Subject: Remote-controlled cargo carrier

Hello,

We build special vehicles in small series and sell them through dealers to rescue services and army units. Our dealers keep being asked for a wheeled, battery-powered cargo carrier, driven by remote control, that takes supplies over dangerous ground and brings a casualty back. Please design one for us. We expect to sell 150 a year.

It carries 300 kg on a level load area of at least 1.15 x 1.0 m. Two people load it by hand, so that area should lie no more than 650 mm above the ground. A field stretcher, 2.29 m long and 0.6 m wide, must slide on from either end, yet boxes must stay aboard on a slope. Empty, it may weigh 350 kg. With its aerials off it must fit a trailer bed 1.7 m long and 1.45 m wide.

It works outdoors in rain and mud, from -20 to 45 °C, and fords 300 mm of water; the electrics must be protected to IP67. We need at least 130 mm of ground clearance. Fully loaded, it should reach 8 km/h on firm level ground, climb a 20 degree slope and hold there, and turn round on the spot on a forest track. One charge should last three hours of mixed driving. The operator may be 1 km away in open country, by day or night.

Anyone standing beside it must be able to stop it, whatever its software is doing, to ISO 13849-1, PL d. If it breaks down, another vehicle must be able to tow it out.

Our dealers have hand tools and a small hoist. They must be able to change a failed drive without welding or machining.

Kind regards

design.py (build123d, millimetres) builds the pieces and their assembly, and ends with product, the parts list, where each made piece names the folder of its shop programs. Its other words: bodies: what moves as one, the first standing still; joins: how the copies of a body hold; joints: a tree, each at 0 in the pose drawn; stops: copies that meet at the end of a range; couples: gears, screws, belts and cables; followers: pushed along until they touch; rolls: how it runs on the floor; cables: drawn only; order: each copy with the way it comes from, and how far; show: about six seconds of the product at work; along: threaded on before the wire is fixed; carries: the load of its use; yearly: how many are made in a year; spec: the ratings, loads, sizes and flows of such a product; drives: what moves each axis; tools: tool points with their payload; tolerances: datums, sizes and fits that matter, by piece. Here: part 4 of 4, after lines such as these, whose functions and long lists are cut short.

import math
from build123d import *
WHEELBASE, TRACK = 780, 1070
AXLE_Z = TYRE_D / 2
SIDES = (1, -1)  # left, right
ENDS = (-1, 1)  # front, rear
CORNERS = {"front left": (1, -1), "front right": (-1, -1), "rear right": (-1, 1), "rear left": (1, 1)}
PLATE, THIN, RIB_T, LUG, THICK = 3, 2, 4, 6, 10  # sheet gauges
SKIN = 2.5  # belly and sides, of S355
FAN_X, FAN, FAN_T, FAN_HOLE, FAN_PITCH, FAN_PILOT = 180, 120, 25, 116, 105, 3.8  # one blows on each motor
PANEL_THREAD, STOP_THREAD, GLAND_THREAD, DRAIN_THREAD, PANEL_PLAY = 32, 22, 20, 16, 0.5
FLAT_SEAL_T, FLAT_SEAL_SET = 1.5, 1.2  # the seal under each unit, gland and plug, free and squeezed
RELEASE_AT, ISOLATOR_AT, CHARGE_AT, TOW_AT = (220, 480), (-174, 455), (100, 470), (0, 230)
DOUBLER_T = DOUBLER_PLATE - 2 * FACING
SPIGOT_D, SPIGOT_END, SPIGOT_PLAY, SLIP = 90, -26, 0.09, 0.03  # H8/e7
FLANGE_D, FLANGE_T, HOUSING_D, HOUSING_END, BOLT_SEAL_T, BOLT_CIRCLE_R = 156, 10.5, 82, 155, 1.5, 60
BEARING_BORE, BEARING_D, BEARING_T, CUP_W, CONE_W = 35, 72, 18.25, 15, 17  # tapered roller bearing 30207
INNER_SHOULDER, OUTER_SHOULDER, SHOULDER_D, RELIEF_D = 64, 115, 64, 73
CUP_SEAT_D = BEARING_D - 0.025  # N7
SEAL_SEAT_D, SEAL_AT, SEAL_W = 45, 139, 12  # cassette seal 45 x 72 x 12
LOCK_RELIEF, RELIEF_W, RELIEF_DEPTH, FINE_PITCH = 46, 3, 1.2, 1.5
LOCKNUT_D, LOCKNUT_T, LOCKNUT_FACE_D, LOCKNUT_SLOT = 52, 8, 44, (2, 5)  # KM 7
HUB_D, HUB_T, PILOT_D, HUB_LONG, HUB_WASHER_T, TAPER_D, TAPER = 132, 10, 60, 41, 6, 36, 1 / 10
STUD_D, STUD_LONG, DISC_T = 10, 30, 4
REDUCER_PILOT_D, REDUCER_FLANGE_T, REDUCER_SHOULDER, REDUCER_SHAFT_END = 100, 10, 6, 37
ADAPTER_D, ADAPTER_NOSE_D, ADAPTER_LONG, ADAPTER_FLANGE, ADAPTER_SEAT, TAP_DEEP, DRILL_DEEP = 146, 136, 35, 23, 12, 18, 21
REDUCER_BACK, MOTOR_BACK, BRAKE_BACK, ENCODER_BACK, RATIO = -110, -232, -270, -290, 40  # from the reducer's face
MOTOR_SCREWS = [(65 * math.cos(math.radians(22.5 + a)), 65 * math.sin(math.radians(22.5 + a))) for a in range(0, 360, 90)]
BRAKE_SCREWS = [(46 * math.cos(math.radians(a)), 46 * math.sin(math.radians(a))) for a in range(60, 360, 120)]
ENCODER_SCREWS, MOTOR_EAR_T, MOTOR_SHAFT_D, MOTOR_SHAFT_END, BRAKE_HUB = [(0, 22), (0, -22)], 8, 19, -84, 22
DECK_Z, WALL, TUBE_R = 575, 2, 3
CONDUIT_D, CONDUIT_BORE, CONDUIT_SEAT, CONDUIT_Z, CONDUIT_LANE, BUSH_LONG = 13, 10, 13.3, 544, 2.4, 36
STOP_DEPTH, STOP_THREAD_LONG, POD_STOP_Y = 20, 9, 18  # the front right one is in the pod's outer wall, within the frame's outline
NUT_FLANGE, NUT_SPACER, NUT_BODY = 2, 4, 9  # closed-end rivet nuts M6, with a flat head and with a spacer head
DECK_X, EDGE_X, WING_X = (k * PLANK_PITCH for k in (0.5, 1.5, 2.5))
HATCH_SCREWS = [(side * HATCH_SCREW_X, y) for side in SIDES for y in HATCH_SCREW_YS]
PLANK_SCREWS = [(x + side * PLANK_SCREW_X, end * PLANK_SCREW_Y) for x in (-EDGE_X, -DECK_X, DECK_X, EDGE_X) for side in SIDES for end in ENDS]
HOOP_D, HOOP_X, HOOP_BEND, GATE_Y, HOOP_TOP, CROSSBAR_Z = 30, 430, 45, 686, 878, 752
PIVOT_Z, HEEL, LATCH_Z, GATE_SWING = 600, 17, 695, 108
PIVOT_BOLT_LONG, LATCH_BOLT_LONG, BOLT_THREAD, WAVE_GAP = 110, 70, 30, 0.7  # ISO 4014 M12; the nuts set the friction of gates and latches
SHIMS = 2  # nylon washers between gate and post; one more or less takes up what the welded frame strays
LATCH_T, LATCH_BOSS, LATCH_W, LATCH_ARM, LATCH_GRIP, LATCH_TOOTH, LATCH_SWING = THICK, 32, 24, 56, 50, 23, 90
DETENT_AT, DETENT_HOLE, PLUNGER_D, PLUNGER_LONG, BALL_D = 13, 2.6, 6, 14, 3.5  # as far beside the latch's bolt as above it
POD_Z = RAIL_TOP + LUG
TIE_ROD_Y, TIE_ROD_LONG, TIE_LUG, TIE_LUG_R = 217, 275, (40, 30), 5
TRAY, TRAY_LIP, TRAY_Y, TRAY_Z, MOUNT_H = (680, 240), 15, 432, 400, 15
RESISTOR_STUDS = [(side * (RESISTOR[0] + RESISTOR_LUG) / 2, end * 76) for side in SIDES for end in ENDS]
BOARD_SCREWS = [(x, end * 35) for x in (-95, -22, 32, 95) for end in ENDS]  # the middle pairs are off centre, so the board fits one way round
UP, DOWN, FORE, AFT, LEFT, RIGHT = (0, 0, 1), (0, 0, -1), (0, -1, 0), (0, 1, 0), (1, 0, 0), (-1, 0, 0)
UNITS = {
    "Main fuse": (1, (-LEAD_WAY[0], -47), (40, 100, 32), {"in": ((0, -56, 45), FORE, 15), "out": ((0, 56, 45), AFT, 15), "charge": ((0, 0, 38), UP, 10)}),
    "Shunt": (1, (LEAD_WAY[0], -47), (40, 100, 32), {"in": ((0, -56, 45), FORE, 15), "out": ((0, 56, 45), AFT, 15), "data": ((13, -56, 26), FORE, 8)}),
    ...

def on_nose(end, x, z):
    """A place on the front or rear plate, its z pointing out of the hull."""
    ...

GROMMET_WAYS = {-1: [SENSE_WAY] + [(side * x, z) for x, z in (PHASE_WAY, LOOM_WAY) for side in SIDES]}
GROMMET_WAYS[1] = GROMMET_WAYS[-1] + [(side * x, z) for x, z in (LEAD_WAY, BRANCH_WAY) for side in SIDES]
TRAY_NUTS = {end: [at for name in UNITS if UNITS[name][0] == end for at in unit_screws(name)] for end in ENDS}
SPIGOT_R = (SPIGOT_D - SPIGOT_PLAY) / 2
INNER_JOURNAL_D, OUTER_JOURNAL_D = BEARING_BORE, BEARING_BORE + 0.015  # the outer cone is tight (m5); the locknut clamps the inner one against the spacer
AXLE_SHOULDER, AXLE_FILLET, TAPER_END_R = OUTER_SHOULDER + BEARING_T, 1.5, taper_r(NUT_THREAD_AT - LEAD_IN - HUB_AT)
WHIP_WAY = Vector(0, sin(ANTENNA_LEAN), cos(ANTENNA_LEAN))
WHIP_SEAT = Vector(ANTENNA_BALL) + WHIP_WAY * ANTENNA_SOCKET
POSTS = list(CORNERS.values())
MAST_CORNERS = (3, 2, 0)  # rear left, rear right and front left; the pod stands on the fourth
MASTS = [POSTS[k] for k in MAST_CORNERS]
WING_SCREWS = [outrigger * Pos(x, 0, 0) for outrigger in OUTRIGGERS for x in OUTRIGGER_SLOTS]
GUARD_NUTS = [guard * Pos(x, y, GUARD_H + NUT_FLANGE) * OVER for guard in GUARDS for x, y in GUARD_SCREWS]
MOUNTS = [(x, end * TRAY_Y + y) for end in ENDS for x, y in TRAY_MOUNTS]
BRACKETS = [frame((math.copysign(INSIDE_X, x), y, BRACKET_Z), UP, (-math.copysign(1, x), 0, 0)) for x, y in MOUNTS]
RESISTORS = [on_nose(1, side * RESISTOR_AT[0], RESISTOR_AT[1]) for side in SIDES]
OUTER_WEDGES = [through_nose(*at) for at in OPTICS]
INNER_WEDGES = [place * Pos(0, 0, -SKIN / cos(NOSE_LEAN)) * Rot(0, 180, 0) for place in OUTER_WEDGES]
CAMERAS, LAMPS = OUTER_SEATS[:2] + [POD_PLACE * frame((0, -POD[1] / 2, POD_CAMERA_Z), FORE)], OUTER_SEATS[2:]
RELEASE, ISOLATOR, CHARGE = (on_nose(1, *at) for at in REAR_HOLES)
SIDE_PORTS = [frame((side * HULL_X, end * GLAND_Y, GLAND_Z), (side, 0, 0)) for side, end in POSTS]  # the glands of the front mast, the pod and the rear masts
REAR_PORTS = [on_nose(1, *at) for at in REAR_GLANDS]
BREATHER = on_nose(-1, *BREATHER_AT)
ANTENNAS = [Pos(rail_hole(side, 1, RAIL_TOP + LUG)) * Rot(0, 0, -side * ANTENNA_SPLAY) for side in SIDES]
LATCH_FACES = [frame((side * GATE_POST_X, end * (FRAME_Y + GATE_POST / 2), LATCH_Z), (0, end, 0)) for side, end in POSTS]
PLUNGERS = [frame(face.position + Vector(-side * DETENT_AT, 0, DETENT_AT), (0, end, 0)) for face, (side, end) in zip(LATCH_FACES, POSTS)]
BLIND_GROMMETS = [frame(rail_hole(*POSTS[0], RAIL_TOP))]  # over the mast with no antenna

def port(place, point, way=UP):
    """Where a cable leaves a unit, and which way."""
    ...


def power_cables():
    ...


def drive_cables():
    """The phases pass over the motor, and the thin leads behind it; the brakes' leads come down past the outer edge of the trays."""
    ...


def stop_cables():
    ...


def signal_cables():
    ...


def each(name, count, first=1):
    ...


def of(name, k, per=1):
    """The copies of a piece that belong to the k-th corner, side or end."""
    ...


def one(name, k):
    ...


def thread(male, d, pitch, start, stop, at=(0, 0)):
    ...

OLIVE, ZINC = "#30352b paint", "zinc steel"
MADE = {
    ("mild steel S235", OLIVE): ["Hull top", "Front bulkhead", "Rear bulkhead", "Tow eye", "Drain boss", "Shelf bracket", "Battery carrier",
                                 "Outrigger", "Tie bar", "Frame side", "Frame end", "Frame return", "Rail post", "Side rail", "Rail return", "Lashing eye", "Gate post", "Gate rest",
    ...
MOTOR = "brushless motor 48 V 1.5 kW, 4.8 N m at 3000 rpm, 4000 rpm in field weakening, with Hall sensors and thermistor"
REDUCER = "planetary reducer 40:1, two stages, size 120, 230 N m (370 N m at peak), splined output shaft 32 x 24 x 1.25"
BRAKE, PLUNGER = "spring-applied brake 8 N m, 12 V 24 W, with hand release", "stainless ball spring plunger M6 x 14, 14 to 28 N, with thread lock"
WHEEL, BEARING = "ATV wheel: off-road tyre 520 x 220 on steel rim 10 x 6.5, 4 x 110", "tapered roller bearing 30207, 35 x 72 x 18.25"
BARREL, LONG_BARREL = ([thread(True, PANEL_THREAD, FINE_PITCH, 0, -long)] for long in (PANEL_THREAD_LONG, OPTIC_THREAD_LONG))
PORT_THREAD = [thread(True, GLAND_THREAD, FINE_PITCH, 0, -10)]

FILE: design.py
BOUGHT = {  # name: what is ordered, material, finish, grams, threads; a unit of several materials has its main one
    "Tyre": (WHEEL, "rubber NR", "#2b2a29 rubber", 6200), "Wheel rim": (WHEEL, "steel", "#2c2d2a paint", 2900),
    "Reducer case": (REDUCER, "steel", "blackened steel", 3300, [thread(False, 6, 1, REDUCER_BACK, REDUCER_BACK + THICK, at) for at in MOTOR_SCREWS]),
    "Reducer output": (REDUCER, "steel", "steel", 1900), "Reducer input": (REDUCER, "steel", "steel", 190),
    "Motor stator": (MOTOR, "steel", "aluminium", 3700, [thread(False, 5, 0.8, MOTOR_BACK, MOTOR_BACK + 9, at) for at in BRAKE_SCREWS]), "Motor rotor": (MOTOR, "steel", "steel", 2100),
    "Brake": (BRAKE, "steel", ZINC, 1400, [thread(False, 3, 0.5, BRAKE_BACK, BRAKE_BACK + 8, at) for at in ENCODER_SCREWS]), "Brake disc": (BRAKE, "steel", "dark grey paint", 150),
    "Encoder": ("hollow-shaft encoder, 1024 pulses, 5 V, with its lead", "aluminium", "black plastic", 120),
    "Bearing cup": (BEARING, "steel", "steel", 110), "Bearing cone": (BEARING, "steel", "steel", 210),
    "Shaft seal": ("cassette shaft seal 45 x 72 x 12 NBR", "rubber NBR", "black rubber", 60),
    "Bearing locknut": ("slotted bearing locknut KM 7, M35 x 1.5, DIN 981", "steel", "steel", 53, [thread(False, BEARING_BORE, FINE_PITCH, 0, LOCKNUT_T)]),
    "Tab washer": ("tab washer MB 7, DIN 5406", "steel", "steel", 11),
    "Hub washer": ("hardened heavy washer DIN 6340, 21 x 50 x 6", "steel", ZINC, 76),
    **{name: (f"bonded seal {size} x {BOLT_SEAL_T}, steel with an NBR lip", "steel", ZINC, 1) for name, size in (("Bolt seal", "10.7 x 16"), ("Drive screw seal", "8.7 x 14"))},
    "Key": ("parallel key DIN 6885 A 10 x 8 x 32", "steel", "steel", 19),
    "Plunger": (PLUNGER, "stainless steel 304", "stainless steel", 2, [thread(True, PLUNGER_D, 1, 0, PLUNGER_LONG)]), "Plunger ball": (PLUNGER, "stainless steel 420", "stainless steel", 0.2),
    "Wheel stud": ("knurled wheel stud M10 x 1.25 x 30, class 10.9", "steel", ZINC, 25, [thread(True, STUD_D, 1.25, HUB_T, STUD_LONG)]),
    **{name: (f"hexagon bolt ISO 4014 M12 x {long}, class 8.8", "steel", ZINC, grams, [thread(True, 12, 1.75, BOLT_THREAD - long, -long)])
       for name, long, grams in (("Pivot bolt", PIVOT_BOLT_LONG, 110), ("Latch bolt", LATCH_BOLT_LONG, 75))},
    "Weld stud": ("weld stud M8 x 25, ISO 13918, with its weld collar", "mild steel S235", "steel", 10, [thread(True, 8, 1.25, 4, 25)]),
    **{name: (f"closed-end rivet nut M6, {head} head {high} high, with under-head seal", "steel", ZINC, grams, [thread(False, 6, 1, high, -16.5)])
       for name, head, high, grams in (("Hatch nut", "spacer", NUT_SPACER, 8), ("Bracket nut", "flat", NUT_FLANGE, 7), ("Guard nut", "flat", NUT_FLANGE, 7))},
    "Rubber mount": ("anti-vibration mount 20 x 15, stud M6 x 15 and M6 socket", "steel", "black rubber", 19, [thread(True, 6, 1, 0, -15), thread(False, 6, 1, MOUNT_H, MOUNT_H - 8)]),
    "Grommet": ("open grommet 40 for a 50 hole", "rubber EPDM", "black rubber", 8),
    **{name: (f"flexible cable conduit 13 x 10, UV proof, cut to {long}", "PA12", "black plastic", grams) for name, long, grams in (("Conduit", POD_Z - CONDUIT_Z, 9), ("Mast bush", BUSH_LONG, 2))},
    "Frame bush": (f"rubber hose 10 x 2, cut to {BUSH_LONG}", "rubber EPDM", "black rubber", 4),
    "Blind grommet": ("blind grommet for a 14 hole", "rubber EPDM", "black rubber", 1),
    "Post cap": ("ribbed tube plug 40 x 40", "LDPE", "black plastic", 7),
    **{name: (f"flat sealing washer {size} x {FLAT_SEAL_T} NBR", "rubber NBR", "black rubber", 1)
       for name, size in (("Panel seal", "32 x 42"), ("Stop button seal", "22 x 29"), ("Port seal", "20 x 26"), ("Drain seal", "16 x 22"))},
    "Drain plug": ("hexagon socket plug DIN 908 M16 x 1.5", "steel", ZINC, 22, [thread(True, DRAIN_THREAD, FINE_PITCH, 0, -10)]),
    "Breather vent": ("membrane breather vent M20 x 1.5, IP68", "PA6", "black plastic", 8, PORT_THREAD),
    **{name: (f"cable gland M20 x 1.5, IP68, with an insert for {cables}", "PA6", "black plastic", 10, PORT_THREAD)
       for name, cables in (("Cable gland", "two cables of 4 to 5 mm"), ("Pod gland", "three cables of 4 mm"), ("Stop gland", "one cable of 4 mm"), ("Resistor gland", "one cable of 6 to 9 mm"))},
    "Gland nut": ("gland locknut M20 x 1.5", "PA6", "black plastic", 2, [thread(False, GLAND_THREAD, FINE_PITCH, 0, 5)]),
    "Panel nut": ("panel locknut M32 x 1.5", "steel", ZINC, 17, [thread(False, PANEL_THREAD, FINE_PITCH, 0, 5)]),
    "Stop button": ("emergency stop button M22, short body, latching mushroom head, two positively opening break contacts 3 A, with a potted four-core lead, IP67", "PA6", "red plastic", 45,
                    [thread(True, STOP_THREAD, FINE_PITCH, 0, -STOP_THREAD_LONG)]),
    "Stop button nut": ("panel locknut M22 x 1.5", "PA6", "black plastic", 2, [thread(False, STOP_THREAD, FINE_PITCH, 0, 4)]),
    "Safety relay": ("safety relay 12 V 3 W, category 3 PL d, four two-channel stop inputs with cross-short detection, feedback input, three force-guided make contacts 10 A",
                     "PBT-GF30", "yellow plastic", 200),
    "Isolator": ("battery isolator switch 80 V 300 A, IP67", "PA6", "red plastic", 330, [thread(True, PANEL_THREAD, FINE_PITCH, -SKIN, 12)]),
    "Charge socket": ("charging socket 80 V 50 A with two pilot pins, a break contact that the plug opens, and a cap, IP67", "PA6", "black plastic", 90, BARREL),
    "Brake release socket": ("keyed two-pole inlet 12 V 15 A with a break contact that the plug opens, and a cap, IP67", "PA6", "black plastic", 55, BARREL),
    "Camera": ("low-light camera 12 V 3 W in a sealed M32 barrel, IP68", "aluminium", "black paint", 125, LONG_BARREL),
    "Lamp": ("infrared LED driving lamp 12 V 10 W, M32 barrel, IP68", "aluminium", "black paint", 145, LONG_BARREL),
    "Fan": ("axial fan 120 x 120 x 25, 12 V 4 W, 150 m3/h", "PBT-GF30", "black plastic", 160),
    "Braking resistor": ("finned braking resistor 2 ohm in a touch guard, 500 W in free air at a rise of 120 K, 2 kW for 20 s, with a 200 C thermal switch, IP67", "aluminium", "black paint", 2300),
    "Satellite receiver": ("satellite navigation receiver with patch antenna, 12 V 1 W, IP67", "PC", "black plastic", 35),
    "Bilge sensor": ("bilge water float switch 12 V", "PP", "white plastic", 30),
    "Antenna mount": ("sealed tilting antenna mount with a 50 ohm lead, M10 socket", "steel", "black paint", 320,
                      [{"male": False, "d": 10, "pitch": 1.5, "from": list(WHIP_SEAT), "to": list(WHIP_SEAT - WHIP_WAY * 15)}]),
    "Whip antenna": ("glass fibre whip antenna 1080 mm, M10 stud", "glass fibre", "black paint", 280, [thread(True, 10, 1.5, 0, -12)]),
    "Battery": ("lithium iron phosphate battery 51.2 V 100 Ah, 200 A, charge to 55 C, discharge to 60 C, with protection board (BMS), cell heater, thermistors and CAN", "steel", "#27408b paint", 46000),
    "Motor controller": ("two-channel brushless motor controller 72 V, 2 x 60 A (80 A for 30 s), with safe torque off input, braking chopper, fan outputs and CAN", "aluminium", "black paint", 1300),
    "Main fuse": ("fuse 200 A 80 V in its holder, with a 40 A fused tap", "PBT-GF30", "black plastic", 250), "Shunt": ("current shunt 300 A with CAN output", "PBT-GF30", "blue plastic", 240),
    "Contactor": ("contactor 80 V 250 A with a mirror contact, coil 12 V 4 W", "PBT-GF30", "black plastic", 440),
    "Charge relay": ("relay 80 V 60 A, coil 12 V 3 W", "PBT-GF30", "black plastic", 150),
    "Auxiliary fuse block": ("fuse block 80 V with 10 A and 3 A fuses", "PBT-GF30", "red plastic", 100),
    "Precharge relay": ("relay 80 V 10 A, coil 12 V 1.5 W", "PBT-GF30", "black plastic", 60), "Precharge resistor": ("aluminium-housed resistor 47 ohm, 150 J", "aluminium", "aluminium", 35),
    "Branch fuse block": ("distribution block 80 V with four 60 A fuses", "PBT-GF30", "red plastic", 350), "Minus block": ("distribution block 250 A", "PBT-GF30", "black plastic", 300),
    "Command radio": ("command radio modem 12 V 8 W", "aluminium", "dark grey paint", 220), "Video radio": ("video radio transmitter 12 V 12 W", "aluminium", "dark grey paint", 240),
    "Converter": ("DC-DC converter 48 V (36 to 75 V) to 12 V 200 W, current limited", "aluminium", "aluminium", 480),
    "Computer": ("fanless vehicle computer 12 V 25 W with inertial unit and camera inputs", "aluminium", "dark grey paint", 900),
}
STANDARD = {"Housing bolt": "ISO4762 M10x25", "Reducer screw": "ISO4762 M8x25", "Drive screw": "ISO4762 M8x40", "Antenna screw": "ISO4762 M5x12", "Controller screw": "ISO4762 M5x12", "Unit screw": "ISO4762 M5x10",
            "Hatch screw": "ISO7380 M6x16", "Plank screw": "ISO7380 M6x20", "Wing screw": "ISO7380 M6x20", "Wing washer": "ISO7089 M6", "Guard screw": "ISO7380 M6x12", "Tray screw": "ISO7380 M6x8", "Board screw": "ISO7045 M3x6",
            "Pod screw": "TAPPING 3.5x9.5", "Wheel nut": "ISO10511 M10x1.25", "Hub nut": "ISO10511 M20x1.5", "Stud nut": "ISO7040 M8",  "Stud washer": "ISO7089 M8", "Gate shim": "NYLON M12", "Gate washer": "ISO7089 M12", "Wave washer": "DIN137 M12", "Gate nut": "ISO7040 M12",
            "Tie rod": f"ROD M8x{TIE_ROD_LONG}", "Tie washer": "ISO7089 M8", "Tie nut": "ISO7040 M8", "Outrigger nut": "ISO7040 M6", "Tray nut": "CLINCH M5",
            "Motor screw": "ISO4762 M6x16", "Brake screw": "ISO4762 M5x45", "Encoder screw": "ISO4762 M3x25", "Dowel": "ISO2338 6x16", "Fan screw": "TAPPING 4.8x13", "Standoff": "STANDOFF M3x10", "Housing O-ring": "ORING 135x3"}

pieces = {name: {"folder": name.lower().replace(" ", "_"), "material": material, "finish": finish} for (material, finish), names in MADE.items() for name in names}
pieces["Pivot sleeve"]["folder"] = pieces["Latch sleeve"]["folder"] = "sleeve"
pieces["Tie lug"]["threads"] = [thread(False, 8, 1.25, THICK, 0)]
pieces |= {name: dict(zip(("bought", "material", "finish", "grams", "threads"), row)) for name, row in BOUGHT.items()}
pieces |= {name: {"bought": size} for name, size in STANDARD.items()}
for name in ("Hatch screw", "Plank screw", "Wing screw", "Wing washer", "Outrigger nut", "Guard screw", "Antenna screw", "Pod screw", "Wave washer"):
    pieces[name]["finish"] = "stainless steel"
pieces["Housing bolt"]["finish"] = pieces["Drive screw"]["finish"] = "zinc flake steel"
for name in ("Housing bolt", "Reducer screw", "Drive screw", "Motor screw", "Brake screw", "Encoder screw", "Guard screw", "Tray screw", "Tie rod", "Antenna screw", "Controller screw", "Unit screw"):
    pieces[name]["bought"] += " with thread lock"
for name in ("Hatch screw", "Plank screw"):
    pieces[name]["bought"] += " with a reusable thread lock patch"

GATES, FOUR = ("front gate", "rear gate"), range(4)
side_of = [SIDES.index(side) for side, _ in POSTS]
end_of = [ENDS.index(end) for _, end in POSTS]
bulkheads, trays = ("Front bulkhead-1", "Rear bulkhead-1"), ("Control tray-1", "Power tray-1")
tray_nuts = [each("Tray nut", len(TRAY_NUTS[-1])), each("Tray nut", len(TRAY_NUTS[1]), len(TRAY_NUTS[-1]) + 1)]
belly_studs, lid_planks = each("Weld stud", 1 + 2 * len(RESISTOR_STUDS), 9), each("Deck plank", 2) + each("Edge plank", 2)
jacket = [copy for name in ("Jacket end", "Jacket side", "Jacket top") for copy in each(name, 2)]
hatch_nuts = each("Hatch nut", len(HATCH_SCREWS + PLANK_SCREWS))
grommets = [each("Grommet", len(GROMMET_WAYS[-1])), each("Grommet", len(GROMMET_WAYS[1]), len(GROMMET_WAYS[-1]) + 1)]

bodies, joints, couples, followers, drives, stops = {"chassis": ["Hull belly-1"]}, [], [], [], [], []
for k, (corner, (side, end)) in enumerate(CORNERS.items()):
    wheel, motor, catch, detent = (f"{corner} {name}" for name in ("wheel", "rotor", "latch", "detent"))
    bodies[wheel] = [one(name, k) for name in ("Axle", "Bearing spacer", "Tab washer", "Bearing locknut", "Key", "Wheel hub", "Hub washer", "Hub nut", "Wheel rim", "Tyre", "Coupling", "Reducer output")]
    bodies[wheel] += of("Bearing cone", k, 2) + of("Wheel stud", k, 4) + of("Wheel nut", k, 4)
    bodies[motor] = [one(name, k) for name in ("Motor rotor", "Reducer input", "Brake disc")]
    bodies[catch], bodies[detent] = [one("Gate latch", k), one("Plunger", k)], [one("Plunger ball", k)]
    joints += [{"name": wheel, "type": "hinge", "on": "chassis", "moves": wheel, "at": [side * TRACK / 2, end * WHEELBASE / 2, AXLE_Z], "axis": LEFT},
               {"name": motor, "type": "hinge", "on": "chassis", "moves": motor, "at": [side * FAN_X, end * WHEELBASE / 2, AXLE_Z], "axis": LEFT},
               {"name": catch, "type": "hinge", "on": "chassis", "moves": catch, "at": list(LATCH_FACES[k].position), "axis": [0, side, 0], "range": [0, LATCH_SWING],
                "holds_by": [one("Wave washer", 4 + k), one("Gate latch", k)]},
               {"name": detent, "type": "slide", "on": catch, "moves": detent, "at": list(PLUNGERS[k].position), "axis": [0, end, 0], "range": [-0.3, 0.7]}]
    stops += [{"joint": catch, "at": at, "between": [one("Gate latch", k), one("Latch stop", k)]} for at in (0, LATCH_SWING)]
    followers.append({"joint": detent, "between": [one("Plunger ball", k), one("Gate post", k)], "toward": -1})
    couples.append({"follows": motor, "drive": wheel, "ratio": RATIO, "between": [one("Reducer input", k), one("Reducer output", k)], "unit": True})
    drives.append({"joint": wheel, "by": [one("Motor stator", k), one("Motor rotor", k)], "rated": 170, "peak": 340, "speed": 600, "brake": True})
for e, (gate, end) in enumerate(zip(GATES, ENDS)):  # a gate has a latch, a stop and a rest at both its legs; one of each is named
    bodies[gate] = [one(name, e) for name in ("Gate hoop", "Gate crossbar", "Gate strut")] + of("Pivot sleeve", e, 2)
    joints.append({"name": gate, "type": "hinge", "on": "chassis", "moves": gate, "at": [0, end * GATE_Y, PIVOT_Z], "axis": [-end, 0, 0], "range": [0, GATE_SWING],
                   "after": {f"{corner} latch": LATCH_SWING for corner, (_, at) in CORNERS.items() if at == end}, "holds_by": [one("Gate latch", 2 * e), one("Gate hoop", e)]})
    stops += [{"joint": gate, "at": 0, "between": [one("Gate hoop", e), one("Gate stop", 2 * e)]},
              {"joint": gate, "at": GATE_SWING, "between": [one("Gate hoop", e), one("Gate rest", 2 * e)]}]

# MIG welds: the hull's seams run all round and are tight, the bulkheads and brackets are stitched, the studs are stud welded; no bead is drawn
welds = [(plate, wall) for wall in each("Hull side", 2) for plate in ("Hull belly-1", "Hull top-1", *bulkheads)] + [("Hull top-1", "Hull belly-1")]
welds += [(name, "Hull belly-1") for name in (*bulkheads, *each("Tow eye", 2), *each("Tow knee", 2), *each("Tie lug", 2), "Drain boss-1", "Battery carrier-1", *belly_studs, *each("Wedge ring", 8),
                                              *each("Skid runner", 2))]
welds += [(one("Shelf bracket", k), one("Hull side", int(x < 0))) for k, (x, _) in enumerate(MOUNTS)]
welds += [(name, "Hull top-1") for name in (*bulkheads, *each("Frame end", 2))] + [("Pod plate-1", "Rail return-2"), ("Pod body-1", "Pod plate-1")]
for s in range(2):
    welds += [(name, one("Hull side", s)) for name in of("Weld stud", s, 4) + of("Outrigger", s, 3) + of("Outrigger knee", s)] + [(one("Outrigger knee", s), one("Outrigger", 3 * s + 1))]
    welds += [(name, one("Frame side", s)) for name in of("Outrigger", s, 3) + of("Rail post", s, 3) + of("Lashing eye", s, 3)]
    welds += [(name, one("Side rail", s)) for name in of("Rail post", s, 3)] + list(zip(of("Lashing eye", s, 3), of("Rail post", s, 3)))
    welds += [(one("Antenna plate", s), one("Rail return", 3 - s))]
    welds += [(one("Gate crossbar", s), one("Gate hoop", s)), (one("Gate strut", s), one("Gate hoop", s)), (one("Gate strut", s), one("Gate crossbar", s))]
for s, k in enumerate(MAST_CORNERS):
    welds += [(one("Antenna mast", s), one("Frame return", k)), (one("Mast cap", s), one("Rail return", k))]
    welds += [(one(name, s), one("Antenna mast", s)) for name in ("Mast cap", "Stop boss", "Stop guard")]
presses = [(one("Frame bush", s), one("Frame return", k)) for s, k in enumerate(MAST_CORNERS)]
presses += [(name, shelf) for shelf, nuts in zip(trays, tray_nuts) for name in nuts] + [(name, trays[0]) for name in each("Standoff", len(BOARD_SCREWS))]
for k in FOUR:
    welds += [(one("Frame return", k), one("Frame side", side_of[k])), (one("Rail return", k), one("Side rail", side_of[k])),
              (one("Rail return", k), one("Gate post", k)), *[(one(name, k), one("Gate post", k)) for name in ("Gate stop", "Latch stop", "Latch sleeve")]]
    welds += [(one("Axle rib", k), name) for name in (one("Hull side", side_of[k]), bulkheads[end_of[k]], "Hull belly-1")]
    welds += [(one("Pivot sleeve", k), one("Gate hoop", end_of[k]))]
    welds += [(one(name, k), one("Frame end", end_of[k])) for name in ("Frame return", "Gate post", "Gate rest")]
    presses += [(name, one("Bearing housing", k)) for name in of("Bearing cup", k, 2) + of("Shaft seal", k)] + [(name, one("Wheel hub", k)) for name in of("Wheel stud", k, 4)]
    presses += [(one(name, k), one(host, k)) for name, host in (("Key", "Axle"), ("Dowel", "Reducer adapter"), ("Post cap", "Gate post"))] + [(one("Bearing cone", 2 * k + 1), one("Axle", k))]
joins = [[*pair, "weld"] for pair in welds] + [[*pair, "press"] for pair in presses]
joins += [[name, "Hull top-1", "crimp"] for name in hatch_nuts] + [[one("Bracket nut", k), one("Shelf bracket", k), "crimp"] for k in range(len(BRACKETS))]
joins += [[name, one("Frame end", end_of[k]), "crimp"] for k in FOUR for name in of("Guard nut", k, 2)] + [[name, "Battery-1", "glue"] for name in jacket]
joins += [[*pair, "glue"] for pair in (("Battery pad-1", "Hull belly-1"), ("Battery pad-2", "Hull belly-1"), ("Tie pad-1", "Tie bar-1"),
                                       ("Hatch gasket-1", "Hull top-1"), ("Satellite receiver-1", "Pod cap-1"))]
joins += [[*pair, "glue"] for pair in zip(("Conduit-1", *each("Mast bush", 2)), ("Pod plate-1", *each("Antenna plate", 2)))]  # set in polyurethane sealant
joins += [[name, "Hatch-1", "glue"] for name in lid_planks]  # structural adhesive under the bare legs and feet


def put(names, way=None, travel=40):
    """One step of the assembly; way is a direction, or a list of straight moves from the piece's place outward."""
    step = {"put": [names] if isinstance(names, str) else names}
    if isinstance(way, list):
        return step | {"path": [[round(v, 2) for v in move] for move in way]}
    return step | ({"from": [round(v, 4) for v in way], "travel": travel} if way else {})


def normal(place, by=1):
    return port(place, (0, 0, 0))[1] * by


# Hull, frame and gates are tacked in jigs and welded, and all is coated with threads and seats masked before the rivet nuts go in;
# the heat spreaders go on with paste; the drives are plugged before the trays go in, and the other cables get their plugs after they are threaded.
LIFT = (0, 0, 420)
order = [put("Hull belly-1"), put("Battery carrier-1", UP, 400), put(belly_studs[0], UP, 400), put(each("Tie lug", 2), UP, 400), put(each("Tow knee", 2), UP, 400)]
order += [put(["Drain boss-1", *each("Skid runner", 2)], DOWN), put(belly_studs[1:], normal(RESISTORS[0]))]
order += [put(one("Tow eye", e), normal(on_nose(end, *TOW_AT))) for e, end in enumerate(ENDS)]
order += [put(one("Wedge ring", k), normal(place)) for k, place in enumerate(OUTER_WEDGES + INNER_WEDGES)]
for s, side in enumerate(SIDES):
    fittings = of("Weld stud", s, 4) + [one("Shelf bracket", k) for k, (x, _) in enumerate(MOUNTS) if x * side > 0]
    steps = [put(one("Hull side", s)), put(fittings, (-side, 0, 0))]
    order += [{"group": f"hull wall {s + 1}", "steps": steps}, put([f"@hull wall {s + 1}"], (side, 0, 0), 120)]
order.append(put(list(bulkheads), UP, 400))
order += [put(one("Axle rib", k), [(-side * 100, 0, 0), LIFT]) for k, (side, _) in enumerate(POSTS)]
order.append(put("Hull top-1", UP))
order += [put(of("Outrigger", s, 3), (side, 0, 0)) for s, side in enumerate(SIDES)]
order += [put(each(name, count), UP) for name, count in (("Frame side", 2), ("Frame end", 2), ("Frame return", 4), ("Gate post", 4), ("Rail post", 6), ("Antenna mast", 3), ("Mast cap", 3))]
order += [put(of(name, e, 2), (0, end, 0)) for name in ("Gate rest", "Latch sleeve", "Latch stop") for e, end in enumerate(ENDS)]
order += [put(one("Outrigger knee", s), (side, 0, 0), 240) for s, side in enumerate(SIDES)] + [put(each("Stop boss", 2) + each("Stop guard", 2), AFT), put(["Stop boss-3", "Stop guard-3"], FORE)]
order += [put(each(name, count), UP, 200) for name, count in (("Lashing eye", 6), ("Gate stop", 4), ("Side rail", 2), ("Rail return", 4), ("Antenna plate", 2), ("Pod plate", 1), ("Pod body", 1))]
order += [put(each("Bracket nut", len(BRACKETS)), UP, 220), put(each("Guard nut", len(GUARD_NUTS)), DOWN), put(each("Post cap", 4), UP), put("Drain seal-1", DOWN), put("Drain plug-1", DOWN)]
order += [put(["Conduit-1", *each("Mast bush", 2)], UP, 320)] + [put(one("Frame bush", s), [(0, 0, -33), (side * 40, 0, 0)]) for s, (side, _) in enumerate(MASTS)]
order += [put(one("Blind grommet", k), normal(place), 20) for k, place in enumerate(BLIND_GROMMETS)]
for names, end in zip(grommets, ENDS):
    order.append(put(names, (0, -end, 0), 20))
for k, (corner, (side, end)) in enumerate(CORNERS.items()):
    outward, inward = (side, 0, 0), (-side, 0, 0)
    (inner_cup, outer_cup), (inner_cone, outer_cone) = of("Bearing cup", k, 2), of("Bearing cone", k, 2)
    order += [put(one("Fan", k), [(0, end * 30, 0), LIFT]), put(of("Fan screw", k, 4), [(0, -end * 40, 0), LIFT]),
              {"group": f"{corner} axle unit", "steps": [  # a pin socket tightens the locknut, and a drift bends the tab, through the open end of the housing
                  put(one("Bearing housing", k)), put([outer_cup, outer_cone], outward, 50), put(one("Shaft seal", k), outward), put(one("Axle", k), outward, 180),
                  put(one("Bearing spacer", k), inward, 150), put([inner_cup, inner_cone], inward, 100), put(one("Tab washer", k), [(-side * 17, 0, 0), (0, 0, 1.2), (-side * 70, 0, 0)]),
                  put(one("Bearing locknut", k), inward, 80), put(one("Key", k), UP, 80), put(one("Housing O-ring", k), inward)]},
              put([f"@{corner} axle unit"], outward, 60), put(one("Axle doubler", k), [(-side * 100, 0, 0), LIFT]), put(of("Bolt seal", k, 6), outward), put(of("Housing bolt", k, 6), outward),
              {"group": f"{corner} gearmotor", "steps": [
                  put([one(name, k) for name in ("Reducer case", "Reducer output", "Reducer input")]), put(one("Reducer adapter", k), outward), put(one("Dowel", k), outward),
                  put(of("Reducer screw", k, 4), inward, 120), put(one("Coupling", k), outward, 60),
                  put([one("Motor stator", k), one("Motor rotor", k)], inward), put(of("Motor screw", k, 4), inward, 140), put([one("Brake", k), one("Brake disc", k)], inward, 70),
                  put(of("Brake screw", k, 3), inward, 70), put(one("Encoder", k), inward), put(of("Encoder screw", k, 2), inward)]},
              put([f"@{corner} gearmotor"], [(-side * 100, 0, 0), LIFT]), put(of("Drive screw seal", k, 4), outward), put(of("Drive screw", k, 4), outward, 50),
              {"group": f"{corner} hub", "steps": [put(one("Wheel hub", k)), put(of("Wheel stud", k, 4), inward)]},
              put([f"@{corner} hub"], outward, 90), put(one("Hub washer", k), outward), put(one("Hub nut", k), outward)]
order += [put(name, UP, 400) for name in ("Bilge sensor-1", "Stud washer-9", "Stud nut-9")]
order += [put(names, normal(RESISTORS[0])) for names in (each("Braking resistor", 2), *[each(name, 2 * len(RESISTOR_STUDS), 10) for name in ("Stud washer", "Stud nut")])]
for s, side in enumerate(SIDES):
    way = [(-side * 100, 0, 0), LIFT]
    order += [put(names, way) for names in (one("Heat spreader", s), of("Stud washer", s, 4), of("Stud nut", s, 4), one("Motor controller", s), of("Controller screw", s, 4))]
order += [put(name, [normal(ISOLATOR, -38), (0, -80, 0), (0, 0, 160)]) for name in ("Panel seal-8", "Isolator-1")] + [put("Panel nut-8", normal(ISOLATOR))]
order += [put(each("Stop button seal", 2), AFT), put(each("Stop button", 2), AFT, 60), put("Stop button seal-3", FORE), put("Stop button-3", FORE, 60), put("Stop button seal-4", RIGHT), put("Stop button-4", RIGHT), put("Stop button nut-1", [(22, 0, 0), (0, 0, 140)])]
for name, seal_name, lock, place in zip((*each("Camera", 3), *each("Lamp", 2), "Charge socket-1", "Brake release socket-1"), each("Panel seal", 7), each("Panel nut", 7), (*CAMERAS, *LAMPS, CHARGE, RELEASE)):
    x, y, _ = place.position
    way = [normal(place, -54 if name == "Camera-3" else -42)] + [(-0.1 * x, -math.copysign(90, y), 0)] * (name != "Camera-3") + [(0, 0, 140)]
    order += [put(seal_name, normal(place)), put(name, normal(place), 60), put(lock, way)]

for k, (name, place, (side, end)) in enumerate(zip(("Stop gland-1", "Pod gland-1", *each("Cable gland", 2)), SIDE_PORTS, POSTS)):
    order += [put(one("Port seal", k), normal(place), 140), put(name, normal(place), 150), put(one("Gland nut", k), [(-side * 12, 0, 0), (0, 0, -10), (0, -end * 110, 0), (-side * 70, 0, 0), (0, 0, 120)])]
for s, (side, place) in enumerate(zip(SIDES, REAR_PORTS)):
    order += [put(one("Port seal", 4 + s), normal(place)), put(one("Resistor gland", s), normal(place)), put(one("Gland nut", 4 + s), [normal(place, -14), (-side * 60, -90, 0), (0, 0, 160)])]
order += [put("Port seal-7", normal(BREATHER)), put("Breather vent-1", normal(BREATHER)), put("Gland nut-7", [normal(BREATHER, -14), (0, 90, 0), (0, 0, 160)])]
order.append(put(each("Rubber mount", len(MOUNTS)), UP, 200))
for e, end in enumerate(ENDS):
    steps = [put(trays[e]), put(tray_nuts[e], DOWN), put([f"{name}-1" for name in UNITS if UNITS[name][0] == end], UP),
             put([name.replace("Tray nut", "Unit screw") for name in tray_nuts[e]], UP)]
    if end < 0:
        steps += [put(each("Standoff", len(BOARD_SCREWS)), DOWN), put("Vehicle board-1", UP), put(each("Board screw", len(BOARD_SCREWS)), UP)]
    order += [{"group": f"tray {e + 1}", "steps": steps}, put([f"@tray {e + 1}"], [(0, 0, 10), (0, end * 18, 0), (0, 0, 200)]), put(of("Tray screw", e, 4), UP, 200)]
ways = (LEFT, RIGHT, FORE, AFT, UP, UP)
order.append({"group": "pack", "steps": [put("Battery-1"), *[put(name, way) for name, way in zip(jacket, ways)]]})
order += [put(each("Battery pad", 2), UP, 400), put(["@pack"], UP, 400), {"group": "tie-down", "steps": [put("Tie bar-1"), put("Tie pad-1", DOWN)]},
          put(each("Tie rod", 2), UP, 400), put(["@tie-down"], UP, 160), put(each("Tie washer", 2), UP, 160), put(each("Tie nut", 2), UP, 160)]
order += [put(hatch_nuts, UP, 240), put("Hatch gasket-1", UP, 300), {"group": "lid", "steps": [put("Hatch-1"), put(lid_planks, UP)]}, put(["@lid"], UP, 300),
          put(each("Hatch screw", len(HATCH_SCREWS)) + each("Plank screw", len(PLANK_SCREWS)), UP, 240),
          put("Wing plank-1", [(0, 0, 30), (-200, 0, 0), (0, 0, 300)]), put("Wing plank-2", [(0, 0, 30), (200, 0, 0), (0, 0, 300)])]
order += [put(one(name, k), [(0, 0, 50), (0, -0.1 * place.position.Y, 0), (0, 0, 260)] if place.position.Y else UP, 240)
          for k, place in enumerate(WING_SCREWS) for name in ("Wing washer", "Wing screw")]
order += [put(each("Wing washer", len(WING_SCREWS), len(WING_SCREWS) + 1), DOWN, 60), put(each("Outrigger nut", len(WING_SCREWS)), DOWN, 60),
          put(each("Cable guard", 4), DOWN, 60), put(each("Guard screw", len(GUARD_NUTS)), DOWN, 60)]
for e, gate in enumerate(GATES):
    sleeves = [put(one("Pivot sleeve", k), (POSTS[k][0], 0, 0)) for k in FOUR if end_of[k] == e]
    order += [{"group": gate, "steps": [put(one("Gate crossbar", e)), put(one("Gate strut", e), UP), put(one("Gate hoop", e), UP, 320), *sleeves]}, put([f"@{gate}"], UP, 200)]
for k, (side, end) in enumerate(POSTS):
    inward, outward = (-side, 0, 0), (0, end, 0)
    order += [put(name, outward) for name in (*of("Gate shim", k, SHIMS), one("Gate washer", 8 + k), one("Gate nut", k))]
    order += [put(one("Wave washer", k), inward), put(one("Gate washer", k), inward), put(one("Pivot bolt", k), inward, 120)]
    order += [put(name, outward, 80) for name in (one("Gate latch", k), one("Wave washer", 4 + k), one("Gate washer", 4 + k), one("Latch bolt", k))]
    order += [put(one("Gate nut", 4 + k), (0, -end, 0), 25), put([one("Plunger", k), one("Plunger ball", k)], outward)]
order += [{"group": "pod lid", "steps": [put("Pod cap-1"), put("Satellite receiver-1", DOWN)]}, put(["@pod lid"], UP), put("Pod screw-1", LEFT), put("Pod screw-2", RIGHT),
          put(each("Antenna mount", 2), UP), put(each("Antenna screw", 8), UP), *[put(one("Whip antenna", s), port(place, WHIP_SEAT, WHIP_WAY)[1]) for s, place in enumerate(ANTENNAS)]]
for k, (side, _) in enumerate(POSTS):
    order += [put([one("Wheel rim", k), one("Tyre", k)], (side, 0, 0), 260), put(of("Wheel nut", k, 4), (side, 0, 0))]

wheels = [f"{corner} wheel" for corner in CORNERS]
product = {
    "name": "Wheeled unmanned ground cargo vehicle (four-wheel skid-steer robot)",
    "yearly": 150,
    "pieces": pieces, "bodies": bodies, "joins": joins, "joints": joints, "couples": couples, "followers": followers, "stops": stops, "drives": drives,
    "rolls": {"along": FORE, "wheels": [[wheel, one("Tyre", k)] for k, wheel in enumerate(wheels)]},
    "tools": [{"on": "Deck plank-2", "at": [-DECK_X, 0, DECK_Z], "payload_kg": 300}],
    "carries": [{"on": lid_planks + each("Wing plank", 2), "newtons": 3000}],
    # 51.2 V rail (58.4 V at most, so no protective earth): battery (200 A) - 200 A fuse - isolator - contactor - four 60 A fuses (10 mm2 branches) - one controller channel a motor,
    #   each set to draw 50 A at most; back by the minus block and the shunt (35 mm2).
    #   Each channel feeds its motor by three 10 mm2 cores in one sleeve (35 A rated, 70 A peak) and its fan by a pair (12 V, 0.3 A), and reads Hall sensors, thermistor and encoder by a shielded cable.
    #   Above 57 V each controller's chopper switches its braking resistor in (four cores, with its thermal switch), so a full or cold battery leaves the service brake working;
    #   downhill speed is then held to the 1 kW that the two shed in the open air behind the hull.
    # Charging: the 40 A tap on the main fuse - charge relay - socket (6 mm2, back by the minus block). Only the charger's 12 V pilot pair closes that relay, so the open socket is dead,
    #   and the isolator may be off.
    # Auxiliary fuse block, behind the isolator: 10 A to the converter, 3 A to the precharge relay and resistor round the contactor.
    # 12 V rail: converter (200 W, 16 A) - the computer (4 A, and through it cameras, receiver and video radio) and the vehicle board (3.7 A: command radio, lamps, coils, safety relay;
    #   and the four brakes by a pair each, 8 A for half a second, then 2 A to hold them open).
    # Stops: each of the four buttons has two break contacts on four cores to its own input of the safety relay, which finds a stuck contact or a crushed lead, and reads the contactor's mirror contact.
    #   Its first contact feeds the contactor's coil, its second both controllers' safe torque off inputs, the precharge relay and the brake relay, and its third carries the brakes' current.
    #   So a stop takes torque and battery from the motors and sets the brakes, whatever the speed or the firmware; the radios stay on, and only a new command starts it again.
    # Interlock: the first two contacts get their 12 V through the break contacts of the release and charging sockets in series, so it cannot drive with either plug in.
    # Towing: at rest the brake relay puts the brakes on the release socket. 12 V from a hold-to-run lead there frees a dead vehicle's wheels and also feeds the safety relay, so the stops still brake it.
    # CAN: computer - vehicle board - left controller - right controller - battery - shunt. The bilge sensor goes to an input of the board.
    # Apart from the single 51.2 V leads, a drawn cable is a pair or a multicore. Plugs, ties and clips are left out, and the motor's sensor leads join the encoder's cable
    "cables": power_cables() + drive_cables() + stop_cables() + signal_cables(),
    "tolerances": {
        "Bearing housing": {"general": "ISO 2768-mK", "datums": [[0, SPIGOT_D / 2 + 10, 0], [SPIGOT_R, 0, -SKIN]],
                            "features": [{"at": [0, 0, z], "d": CUP_SEAT_D, "size": "JS7", "position": 0.05, "ra": 1.6} for z in (INNER_SHOULDER - CUP_W / 2, OUTER_SHOULDER + CUP_W / 2)]
                            + [{"at": [SPIGOT_R, 0, SPIGOT_END / 2], "size": "js7", "ra": 1.6}]},
        "Reducer adapter": {"general": "ISO 2768-mK", "datums": [[0, SPIGOT_D / 2 + 15, ADAPTER_LONG], [SPIGOT_D / 2, 0, ADAPTER_LONG - ADAPTER_SEAT / 2]],
                            "features": [{"at": [SPIGOT_D / 2, 0, ADAPTER_LONG - ADAPTER_SEAT / 2], "size": "H8", "ra": 1.6},
                                         {"at": [REDUCER_PILOT_D / 2, 0, ADAPTER_SEAT], "size": "H8", "position": 0.05, "ra": 1.6}]},
        "Wheel hub": {"general": "ISO 2768-mK", "datums": [[0, PILOT_D / 2 + 10, HUB_T], [PILOT_D / 2, 0, HUB_LONG / 2]],
                      "features": [{"at": [PILOT_D / 2, 0, HUB_LONG / 2], "size": "h9"}]},
        "Coupling": {"general": "ISO 2768-mK"},
        "Axle": {"general": "ISO 2768-mK", "datums": [[SEAL_SEAT_D / 2 - 3, 0, AXLE_SHOULDER], [OUTER_JOURNAL_D / 2, 0, OUTER_SHOULDER + CUP_W / 2]],
                 "features": [{"at": [OUTER_JOURNAL_D / 2, 0, OUTER_SHOULDER + CUP_W / 2], "size": "js5", "ra": 0.8}, {"at": [INNER_JOURNAL_D / 2, 0, INNER_SHOULDER - CUP_W / 2], "size": "h6", "ra": 0.8},
                              {"at": [SEAL_SEAT_D / 2, 0, SEAL_AT + SEAL_W / 2], "size": "h8", "ra": 0.4}]},
        "Axle doubler": {"general": "ISO 2768-mK", "datums": [[0, SPIGOT_D / 2 + 10, DOUBLER_T], [SPIGOT_D / 2, 0, DOUBLER_T / 2]], "features": [{"at": [0, 0, DOUBLER_T / 2], "size": "H8", "ra": 1.6}]}},
    "order": order,
    "show": [{"move": {"roll": 1630}, "seconds": 2},
             {"move": {wheel: 180 * side for wheel, (side, _) in zip(wheels, POSTS)}, "seconds": 1.2},
             {"move": {f"{corner} latch": LATCH_SWING for corner in CORNERS}, "seconds": 0.6},
             {"move": {gate: GATE_SWING for gate in GATES}, "seconds": 1.1},
             {"move": {gate: 0 for gate in GATES}, "seconds": 0.9},
             {"move": {f"{corner} latch": 0 for corner in CORNERS}, "seconds": 0.4}],
    # The watts are those of the four motors, which the thermistors allow for some minutes; the hours are those of mixed driving at a quarter of that.
    # The fans then carry about 390 W to the hull's walls (30 W/K, a rise of 13 K). Only the hull is sealed; pod and tubes are vented
    # At 45 C outside that air is 58 C; the battery takes 1.6 W/K of it through its jacket and sheds 1.4 W/K to the floor, and with its own 20 W it reaches 52 C in 3 hours.
    # The battery's heating foil runs only in frost, and its protection board holds the foil to 40 C.
    "spec": {"grams": 280000, "volts": 51.2, "watts": 6000, "run_hours": 3, "ip": 67, "use": "vehicle, outdoor, wet", "celsius": [-20, 45], "hot": {"Battery-1": 40}},
}
